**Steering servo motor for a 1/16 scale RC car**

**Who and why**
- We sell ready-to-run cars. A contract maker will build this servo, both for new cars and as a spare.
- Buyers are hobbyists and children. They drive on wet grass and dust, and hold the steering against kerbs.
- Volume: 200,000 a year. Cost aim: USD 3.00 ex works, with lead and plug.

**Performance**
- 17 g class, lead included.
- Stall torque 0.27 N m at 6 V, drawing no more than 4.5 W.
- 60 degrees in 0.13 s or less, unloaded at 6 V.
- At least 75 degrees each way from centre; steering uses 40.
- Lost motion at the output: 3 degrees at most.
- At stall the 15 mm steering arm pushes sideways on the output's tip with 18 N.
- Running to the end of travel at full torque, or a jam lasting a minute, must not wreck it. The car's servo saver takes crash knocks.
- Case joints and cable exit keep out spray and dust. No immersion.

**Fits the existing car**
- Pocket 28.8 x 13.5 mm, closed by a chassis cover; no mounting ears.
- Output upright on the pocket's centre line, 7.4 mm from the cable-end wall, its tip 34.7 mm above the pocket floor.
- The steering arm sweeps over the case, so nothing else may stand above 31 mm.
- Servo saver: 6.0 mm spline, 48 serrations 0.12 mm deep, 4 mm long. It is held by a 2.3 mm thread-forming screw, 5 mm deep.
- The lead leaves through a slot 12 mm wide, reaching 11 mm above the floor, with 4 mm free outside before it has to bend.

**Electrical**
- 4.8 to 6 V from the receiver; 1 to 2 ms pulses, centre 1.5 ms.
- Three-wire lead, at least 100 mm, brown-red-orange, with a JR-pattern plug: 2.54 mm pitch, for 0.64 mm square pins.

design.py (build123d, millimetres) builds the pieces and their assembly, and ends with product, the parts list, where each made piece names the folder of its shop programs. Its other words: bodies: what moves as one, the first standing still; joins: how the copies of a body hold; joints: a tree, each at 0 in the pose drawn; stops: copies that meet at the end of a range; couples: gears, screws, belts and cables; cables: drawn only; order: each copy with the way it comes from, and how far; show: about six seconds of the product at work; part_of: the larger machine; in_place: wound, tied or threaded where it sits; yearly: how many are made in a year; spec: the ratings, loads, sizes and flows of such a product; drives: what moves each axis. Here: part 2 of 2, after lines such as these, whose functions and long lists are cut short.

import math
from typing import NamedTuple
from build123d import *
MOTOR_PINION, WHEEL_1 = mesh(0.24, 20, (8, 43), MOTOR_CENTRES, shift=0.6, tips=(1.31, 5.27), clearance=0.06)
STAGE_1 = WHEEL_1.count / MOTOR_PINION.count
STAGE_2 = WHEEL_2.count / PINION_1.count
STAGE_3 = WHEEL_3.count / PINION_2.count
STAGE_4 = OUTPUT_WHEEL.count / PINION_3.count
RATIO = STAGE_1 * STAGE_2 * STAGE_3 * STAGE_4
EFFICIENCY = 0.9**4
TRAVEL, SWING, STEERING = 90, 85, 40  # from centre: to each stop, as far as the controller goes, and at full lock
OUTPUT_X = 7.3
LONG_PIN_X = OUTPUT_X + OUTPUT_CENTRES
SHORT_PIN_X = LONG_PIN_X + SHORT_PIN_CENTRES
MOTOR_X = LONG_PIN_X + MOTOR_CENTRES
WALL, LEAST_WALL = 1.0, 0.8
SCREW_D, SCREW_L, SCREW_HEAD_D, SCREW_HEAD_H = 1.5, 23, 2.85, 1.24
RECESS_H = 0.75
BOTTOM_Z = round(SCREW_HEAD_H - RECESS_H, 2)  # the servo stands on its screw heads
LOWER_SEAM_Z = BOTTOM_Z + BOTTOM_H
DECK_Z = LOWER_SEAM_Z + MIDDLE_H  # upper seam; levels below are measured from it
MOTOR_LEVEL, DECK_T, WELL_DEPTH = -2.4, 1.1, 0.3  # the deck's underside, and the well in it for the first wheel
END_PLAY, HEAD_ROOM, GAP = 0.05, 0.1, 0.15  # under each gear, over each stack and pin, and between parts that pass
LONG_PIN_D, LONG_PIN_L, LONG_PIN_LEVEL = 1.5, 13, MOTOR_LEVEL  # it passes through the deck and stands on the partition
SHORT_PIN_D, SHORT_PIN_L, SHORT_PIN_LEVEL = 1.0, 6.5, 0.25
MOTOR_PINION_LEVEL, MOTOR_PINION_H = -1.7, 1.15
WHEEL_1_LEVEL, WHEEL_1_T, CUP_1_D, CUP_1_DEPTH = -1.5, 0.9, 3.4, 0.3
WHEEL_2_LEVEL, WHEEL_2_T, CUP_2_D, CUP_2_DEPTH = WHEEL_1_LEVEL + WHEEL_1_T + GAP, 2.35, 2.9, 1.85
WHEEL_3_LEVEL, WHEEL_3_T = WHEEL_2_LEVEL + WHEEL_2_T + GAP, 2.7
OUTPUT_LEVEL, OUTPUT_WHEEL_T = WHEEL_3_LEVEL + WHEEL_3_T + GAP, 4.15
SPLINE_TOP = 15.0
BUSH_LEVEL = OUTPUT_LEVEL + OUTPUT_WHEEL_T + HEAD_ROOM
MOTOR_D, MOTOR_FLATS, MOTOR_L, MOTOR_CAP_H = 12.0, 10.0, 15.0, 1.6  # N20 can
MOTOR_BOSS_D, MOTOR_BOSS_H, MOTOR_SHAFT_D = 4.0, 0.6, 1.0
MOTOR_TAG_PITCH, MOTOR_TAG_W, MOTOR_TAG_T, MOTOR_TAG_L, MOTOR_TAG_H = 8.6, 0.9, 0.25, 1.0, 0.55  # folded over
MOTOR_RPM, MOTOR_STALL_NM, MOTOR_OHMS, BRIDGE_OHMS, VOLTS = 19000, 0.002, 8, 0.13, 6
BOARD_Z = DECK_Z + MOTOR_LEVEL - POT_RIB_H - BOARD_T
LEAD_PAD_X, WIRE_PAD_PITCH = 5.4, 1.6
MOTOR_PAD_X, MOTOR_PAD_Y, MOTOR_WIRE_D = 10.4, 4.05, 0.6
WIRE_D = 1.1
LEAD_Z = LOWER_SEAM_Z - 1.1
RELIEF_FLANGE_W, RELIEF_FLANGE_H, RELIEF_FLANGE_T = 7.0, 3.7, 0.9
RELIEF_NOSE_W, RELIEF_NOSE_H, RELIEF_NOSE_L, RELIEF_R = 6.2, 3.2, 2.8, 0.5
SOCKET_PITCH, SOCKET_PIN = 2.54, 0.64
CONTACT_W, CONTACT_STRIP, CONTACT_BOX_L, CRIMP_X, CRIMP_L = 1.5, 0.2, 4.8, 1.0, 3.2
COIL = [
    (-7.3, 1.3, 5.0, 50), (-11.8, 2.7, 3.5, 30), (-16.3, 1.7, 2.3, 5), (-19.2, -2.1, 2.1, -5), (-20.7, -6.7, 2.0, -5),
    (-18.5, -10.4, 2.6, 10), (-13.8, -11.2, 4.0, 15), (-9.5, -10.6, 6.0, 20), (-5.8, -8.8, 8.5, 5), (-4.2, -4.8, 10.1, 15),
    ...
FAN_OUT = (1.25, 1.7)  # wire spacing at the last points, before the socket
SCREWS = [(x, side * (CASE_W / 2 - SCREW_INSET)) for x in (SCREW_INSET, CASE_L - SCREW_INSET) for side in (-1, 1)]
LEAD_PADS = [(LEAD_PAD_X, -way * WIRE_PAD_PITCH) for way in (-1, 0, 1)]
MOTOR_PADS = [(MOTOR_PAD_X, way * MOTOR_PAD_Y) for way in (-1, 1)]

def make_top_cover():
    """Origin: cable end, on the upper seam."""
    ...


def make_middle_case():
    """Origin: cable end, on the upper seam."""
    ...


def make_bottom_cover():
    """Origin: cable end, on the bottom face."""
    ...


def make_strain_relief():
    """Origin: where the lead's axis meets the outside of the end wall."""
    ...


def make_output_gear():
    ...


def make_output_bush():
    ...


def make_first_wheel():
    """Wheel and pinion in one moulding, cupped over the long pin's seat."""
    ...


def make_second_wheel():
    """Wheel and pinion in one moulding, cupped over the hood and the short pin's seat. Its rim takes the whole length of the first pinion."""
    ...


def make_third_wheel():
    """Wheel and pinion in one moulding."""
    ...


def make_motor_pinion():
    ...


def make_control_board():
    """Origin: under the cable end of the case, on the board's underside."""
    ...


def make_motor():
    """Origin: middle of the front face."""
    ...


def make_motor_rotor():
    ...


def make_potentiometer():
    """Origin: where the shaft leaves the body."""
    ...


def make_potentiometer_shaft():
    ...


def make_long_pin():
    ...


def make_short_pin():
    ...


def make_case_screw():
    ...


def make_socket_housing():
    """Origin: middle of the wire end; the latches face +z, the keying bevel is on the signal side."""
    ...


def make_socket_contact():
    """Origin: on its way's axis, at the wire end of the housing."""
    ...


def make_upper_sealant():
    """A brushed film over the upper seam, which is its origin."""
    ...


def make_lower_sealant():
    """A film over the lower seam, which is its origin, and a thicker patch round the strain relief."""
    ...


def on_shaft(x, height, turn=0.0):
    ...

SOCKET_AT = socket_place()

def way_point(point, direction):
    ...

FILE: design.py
def lead_wire(way):
    """From its pad through the strain relief and the coils to its contact. way: -1 brown, 0 red, 1 orange."""
    centres = [Vector(-RELIEF_NOSE_L, 0, LEAD_Z), *(Vector(row[:3]) for row in COIL), SOCKET_AT.position]
    spacings = [WIRE_D] * (len(COIL) - len(FAN_OUT)) + list(FAN_OUT)
    points = [centres[0] + Vector(0, -way * WIRE_D, 0)]
    for before, centre, after, row, spacing in zip(centres, centres[1:], centres[2:], COIL, spacings):
        along = (after - before).normalized()
        down = along.cross(Vector(0, 0, -1)).cross(along).normalized()
        points.append(centre + down.rotate(Axis((0, 0, 0), along), row[3]) * way * spacing)
    mouth, crimp = ((SOCKET_AT * Pos(x, way * SOCKET_PITCH)).position for x in (0, CRIMP_X + CRIMP_L / 2))
    points.append(mouth)
    pad = Vector(*LEAD_PADS[way + 1], BOARD_Z)
    bend_r = LEAD_PAD_X - WALL - RELIEF_FLANGE_T
    return [
        way_point(pad, (0, 0, -1)),
        way_point((pad.X, (pad.Y - way * WIRE_D) / 2, LEAD_Z + bend_r), (0, 0, -1)),
        way_point((WALL + RELIEF_FLANGE_T, -way * WIRE_D, LEAD_Z), (-1, 0, 0)),
        way_point(points[0], (-1, 0, 0)),
        *(way_point(point, after - before) for before, point, after in zip(points, points[1:], points[2:])),
        way_point(mouth, crimp - mouth),
        way_point(crimp, crimp - mouth),
    ]


def motor_wire(way):
    """From its pad down to the floor, and along under the motor to its tag. way: -1 the near tag, 1 the far one, round the rear boss."""
    pad = Vector(*MOTOR_PADS[way > 0], BOARD_Z)
    tag = Vector(MOTOR_X + way * MOTOR_TAG_PITCH / 2, way * MOTOR_TAG_W / 2, DECK_Z + MOTOR_LEVEL - MOTOR_L - END_PLAY - MOTOR_WIRE_D / 2)
    lane = way * (MOTOR_BOSS_D / 2 + 2 * MOTOR_WIRE_D)
    points = [
        way_point(pad, (0, 0, -1)),
        way_point((pad.X, pad.Y, LOWER_SEAM_Z), (0, 0, -1)),
        way_point((MOTOR_X - MOTOR_D / 2 - WALL, lane, tag.Z), (1, -0.4 * way, 0)),
    ]
    if way > 0:
        points.append(way_point((MOTOR_X, lane, tag.Z), (1, 0, 0)))
    return [*points, way_point(tag, (1, -1.5 * way, 0))]


if __name__ == "__main__":
    screw, contact = make_case_screw(), make_socket_contact()
    assembly = Compound(children=[
        on_shaft(0, 0) * make_middle_case(),  # Middle case-1
        on_shaft(0, 0) * make_top_cover(),  # Top cover-1
        Location((0, 0, BOTTOM_Z)) * make_bottom_cover(),  # Bottom cover-1
        *[Location((x, y, BOTTOM_Z + RECESS_H), (180, 0, 0)) * screw for x, y in SCREWS],  # Case screw
        on_shaft(MOTOR_X, MOTOR_LEVEL) * make_motor(),  # Motor-1
        on_shaft(MOTOR_X, MOTOR_LEVEL) * make_motor_rotor(),  # Motor rotor-1
        on_shaft(MOTOR_X, MOTOR_PINION_LEVEL, 180 / MOTOR_PINION.count) * make_motor_pinion(),  # Motor pinion-1
        on_shaft(LONG_PIN_X, LONG_PIN_LEVEL) * make_long_pin(),  # Long pin-1
        on_shaft(SHORT_PIN_X, SHORT_PIN_LEVEL) * make_short_pin(),  # Short pin-1
        on_shaft(LONG_PIN_X, WHEEL_1_LEVEL) * make_first_wheel(),  # First wheel-1
        on_shaft(SHORT_PIN_X, WHEEL_2_LEVEL) * make_second_wheel(),  # Second wheel-1
        on_shaft(LONG_PIN_X, WHEEL_3_LEVEL) * make_third_wheel(),  # Third wheel-1
        on_shaft(OUTPUT_X, OUTPUT_LEVEL) * make_output_gear(),  # Output gear-1
        on_shaft(OUTPUT_X, BUSH_LEVEL) * make_output_bush(),  # Output bush-1
        on_shaft(OUTPUT_X, MOTOR_LEVEL) * make_potentiometer(),  # Potentiometer-1
        on_shaft(OUTPUT_X, MOTOR_LEVEL) * make_potentiometer_shaft(),  # Potentiometer shaft-1
        Location((0, 0, BOARD_Z)) * make_control_board(),  # Control board-1
        Location((0, 0, LEAD_Z)) * make_strain_relief(),  # Strain relief-1
        SOCKET_AT * make_socket_housing(),  # Socket housing-1
        *[SOCKET_AT * Pos(0, way * SOCKET_PITCH) * contact for way in (-1, 0, 1)],  # Socket contact
        on_shaft(0, 0) * make_upper_sealant(),  # Upper sealant-1
        Location((0, 0, LOWER_SEAM_Z)) * make_lower_sealant(),  # Lower sealant-1
    ])

UP, DOWN = [0, 0, 1], [0, 0, -1]
CASE_PLASTIC = {"material": "PA6-GF30", "finish": "#3a3942 plastic"}
GEAR_NYLON = {"material": "PA6-GF30", "finish": "#e2e5d8 plastic"}  # natural; the roots of these teeth see about 75 MPa at stall, too much for an unfilled grade
FINE_NYLON = {**GEAR_NYLON, "material": "PA6"}  # unfilled, to fill the thin hubs of the two finest pinions
MOTOR_UNIT = f"brushed DC motor N20, {VOLTS} V, {MOTOR_RPM} rpm, {1000 * MOTOR_STALL_NM:g} mN m and {VOLTS / MOTOR_OHMS:g} A at stall, knurled shaft end"
POT_UNIT = "servo potentiometer 5k linear, 220 degrees, flatted 1.5 shaft"
SOCKET_UNIT = "JR servo socket, 3 ways at 2.54 pitch, with gilt crimp contacts, 3 A"
SEALANT = {"bought": "clear sealing resin, brushed on", "material": "resin", "finish": "#3d3c46 paint"}
PIN_STEEL = {"material": "bearing steel 100Cr6", "finish": "steel"}
STEERING_ARM = 15  # the car's, whose link pushes sideways on the spline
STALL_NM = round(MOTOR_STALL_NM * MOTOR_OHMS / (MOTOR_OHMS + BRIDGE_OHMS) * RATIO * EFFICIENCY, 2)


def spindle(name, x, height):
    return {"name": name, "type": "hinge", "on": "case", "moves": name, "at": [x, 0, DECK_Z + height], "axis": UP}


product = {
    "name": "RC steering servo, 17 g class",
    "yearly": 200000,
    "pieces": {
        "Middle case": {"folder": "middle_case", **CASE_PLASTIC},
        "Top cover": {"folder": "top_cover", **CASE_PLASTIC},
        "Bottom cover": {"folder": "bottom_cover", **CASE_PLASTIC},
        "Output gear": {"folder": "output_gear", **GEAR_NYLON},
        "Output bush": {"folder": "output_bush", "material": "brass C360", "finish": "brass"},
        "Motor pinion": {"folder": "motor_pinion", **FINE_NYLON},
        "First wheel": {"folder": "first_wheel", **FINE_NYLON},
        "Second wheel": {"folder": "second_wheel", **GEAR_NYLON},
        "Third wheel": {"folder": "third_wheel", **GEAR_NYLON},
        "Strain relief": {"folder": "strain_relief", "material": "TPE", "finish": "black rubber"},
        "Control board": {"folder": "control_board", "material": "FR4", "finish": "green plastic"},
        "Case screw": {"bought": f"TAPPING {SCREW_D}x{SCREW_L}", "finish": "#77736f steel"},
        "Long pin": {"bought": f"hardened and ground steel pin {LONG_PIN_D:g} x {LONG_PIN_L}, 60 HRC", **PIN_STEEL, "grams": 0.18},
        "Short pin": {"bought": f"hardened and ground steel pin {SHORT_PIN_D:g} x {SHORT_PIN_L}, 60 HRC", **PIN_STEEL, "grams": 0.04},
        "Motor": {"bought": MOTOR_UNIT, "material": "steel", "finish": "zinc steel", "grams": 3.6},
        "Motor rotor": {"bought": MOTOR_UNIT, "material": "steel", "finish": "steel", "grams": 1.4},
        "Potentiometer": {"bought": POT_UNIT, "material": "PBT", "finish": "#4f9a55 plastic", "grams": 0.7},
        "Potentiometer shaft": {"bought": POT_UNIT, "material": "brass", "finish": "brass", "grams": 0.3},
        "Socket housing": {"bought": SOCKET_UNIT, "material": "PBT", "finish": "#1d1e22 plastic", "grams": 0.22},
        "Socket contact": {"bought": SOCKET_UNIT, "material": "phosphor bronze", "finish": "#e3c08c gold", "grams": 0.07},
        "Upper sealant": {**SEALANT, "grams": 0.03},
        "Lower sealant": {**SEALANT, "grams": 0.03},
    },
    "bodies": {
        "case": ["Middle case-1"],
        "output": ["Output gear-1", "Potentiometer shaft-1"],
        "gear 3": ["Third wheel-1"],
        "gear 2": ["Second wheel-1"],
        "gear 1": ["First wheel-1"],
        "rotor": ["Motor rotor-1", "Motor pinion-1"],
    },
    "joins": [
        ["Motor-1", "Middle case-1", "glue"],
        ["Potentiometer-1", "Middle case-1", "glue"],
        ["Motor pinion-1", "Motor rotor-1", "press"],
        ["Long pin-1", "Middle case-1", "press"],
        ["Short pin-1", "Middle case-1", "press"],
        ["Output bush-1", "Top cover-1", "press"],
        ["Output gear-1", "Potentiometer shaft-1", "press"],  # keyed by the flats, tight on the crush ribs
        ["Control board-1", "Potentiometer-1", "solder"],
        ["Upper sealant-1", "Middle case-1", "glue"],
        ["Lower sealant-1", "Middle case-1", "glue"],
    ],
    "joints": [
        {**spindle("output", OUTPUT_X, BUSH_LEVEL), "range": [-TRAVEL, TRAVEL]},
        spindle("gear 3", LONG_PIN_X, WHEEL_3_LEVEL),
        spindle("gear 2", SHORT_PIN_X, WHEEL_2_LEVEL),
        spindle("gear 1", LONG_PIN_X, WHEEL_1_LEVEL),
        spindle("rotor", MOTOR_X, MOTOR_LEVEL),
    ],
    "stops": [{"joint": "output", "at": end, "between": ["Output gear-1", "Middle case-1"]} for end in (-TRAVEL, TRAVEL)],
    "couples": [
        {"follows": "gear 3", "drive": "output", "ratio": -STAGE_4, "between": ["Third wheel-1", "Output gear-1"]},
        {"follows": "gear 2", "drive": "gear 3", "ratio": -STAGE_3, "between": ["Second wheel-1", "Third wheel-1"]},
        {"follows": "gear 1", "drive": "gear 2", "ratio": -STAGE_2, "between": ["First wheel-1", "Second wheel-1"]},
        {"follows": "rotor", "drive": "gear 1", "ratio": -STAGE_1, "between": ["Motor pinion-1", "First wheel-1"]},
    ],
    "drives": [{"joint": "output", "by": ["Motor-1", "Motor rotor-1"], "rated": round(STALL_NM / 4, 3), "peak": STALL_NM, "speed": round(6 * MOTOR_RPM / RATIO), "brake": False}],
    # Supply rails
    #   VBAT  4.8 to 6 V from the receiver, 0.74 A at stall: red and brown wires, 3 A contacts, to J1
    #   VDD   0.7 V less, behind diode D1, 5 mA: controller U1 and the potentiometer
    # Motor          bridge Q1 to Q4 (3.6 A), whose gates U1 drives both ways; two wires to the motor's tags
    # Potentiometer  its three lugs stand in the board; the wiper goes to the converter of U1
    # Stall          when the wiper stands still for 2 s under drive, U1 falls back to a fifth of the duty (0.9 W at most) until it moves again
    # Command        1 to 2 ms pulses on the orange wire, to U1, whose firmware is no part of this design
    "cables": [
        *({"d": WIRE_D, "finish": f"{colour} plastic", "through": lead_wire(way)} for way, colour in ((-1, "#6b444a"), (0, "#d5303f"), (1, "#ec9a35"))),
        *({"d": MOTOR_WIRE_D, "finish": f"{colour} plastic", "through": motor_wire(way)} for way, colour in ((-1, "red"), (1, "black"))),
    ],

    "order": [
        {"put": ["Middle case-1"]},
        # Potentiometer, lead and motor wires are soldered to the board outside the case
        {"group": "feedback", "steps": [{"put": ["Potentiometer-1", "Potentiometer shaft-1"]}, {"put": ["Control board-1"], "from": DOWN, "travel": 5}]},
        {"put": ["@feedback"], "from": DOWN, "travel": 25},
        {"put": ["Strain relief-1"], "from": DOWN, "travel": 8},  # it comes on the lead
        # The motor's tags then stand 4 out of the case, where the two wires are soldered on
        {"group": "motor", "steps": [{"put": ["Motor-1", "Motor rotor-1"]}, {"put": ["Motor pinion-1"], "from": UP, "travel": 5}]},
        {"put": ["@motor"], "from": DOWN, "travel": 20},
        {"put": ["Long pin-1", "Short pin-1"], "from": UP, "travel": 12},
        {"put": ["First wheel-1"], "from": UP, "travel": 14},
        {"put": ["Second wheel-1"], "from": UP, "travel": 12},
        {"put": ["Third wheel-1"], "from": UP, "travel": 12},
        {"put": ["Output gear-1"], "from": UP, "travel": 12},
        # The spline finds the bush first, the cradle then squares the cover, and the pins and tongues enter last
        {"group": "cover", "steps": [{"put": ["Top cover-1"]}, {"put": ["Output bush-1"], "from": DOWN, "travel": 12}]},
        {"put": ["@cover"], "from": UP, "travel": 18},
        {"put": ["Bottom cover-1"], "from": DOWN, "travel": 10},
        # Grease packs the teeth and the journal, and the screws go in wet with sealant; neither is drawn
        {"put": [f"Case screw-{n}" for n in (1, 2, 3, 4)], "from": DOWN, "travel": 25},
        {"put": ["Upper sealant-1"], "in_place": "poured"},
        {"put": ["Lower sealant-1"], "in_place": "poured"},
        # The contacts are crimped on the lead and latched in beforehand
        {"put": ["Socket housing-1", "Socket contact-1", "Socket contact-2", "Socket contact-3"], "from": [-1, 0, 0], "travel": 15},
    ],
    "show": [
        {"move": {"output": STEERING}, "seconds": 1},
        {"move": {"output": -STEERING}, "seconds": 1.2},
        {"move": {"output": SWING}, "seconds": 1.4},
        {"move": {"output": -SWING}, "seconds": 1.6},
        {"move": {"output": 0}, "seconds": 1},
    ],
    "part_of": "1/16 scale RC car",
    "spec": {
        "size": [None, None, round(DECK_Z + SPLINE_TOP, 1)],
        "grams": 17,
        "volts": VOLTS,
        "watts": VOLTS**2 / MOTOR_OHMS,
        "loads": [
            {"joint": "output", "newton_metres": STALL_NM},
            {"on": "Output gear-1", "newtons": round(1000 * STALL_NM / STEERING_ARM), "way": [0, 1, 0], "at": [OUTPUT_X, 0, DECK_Z + SPLINE_TOP]},
        ],
    },
}
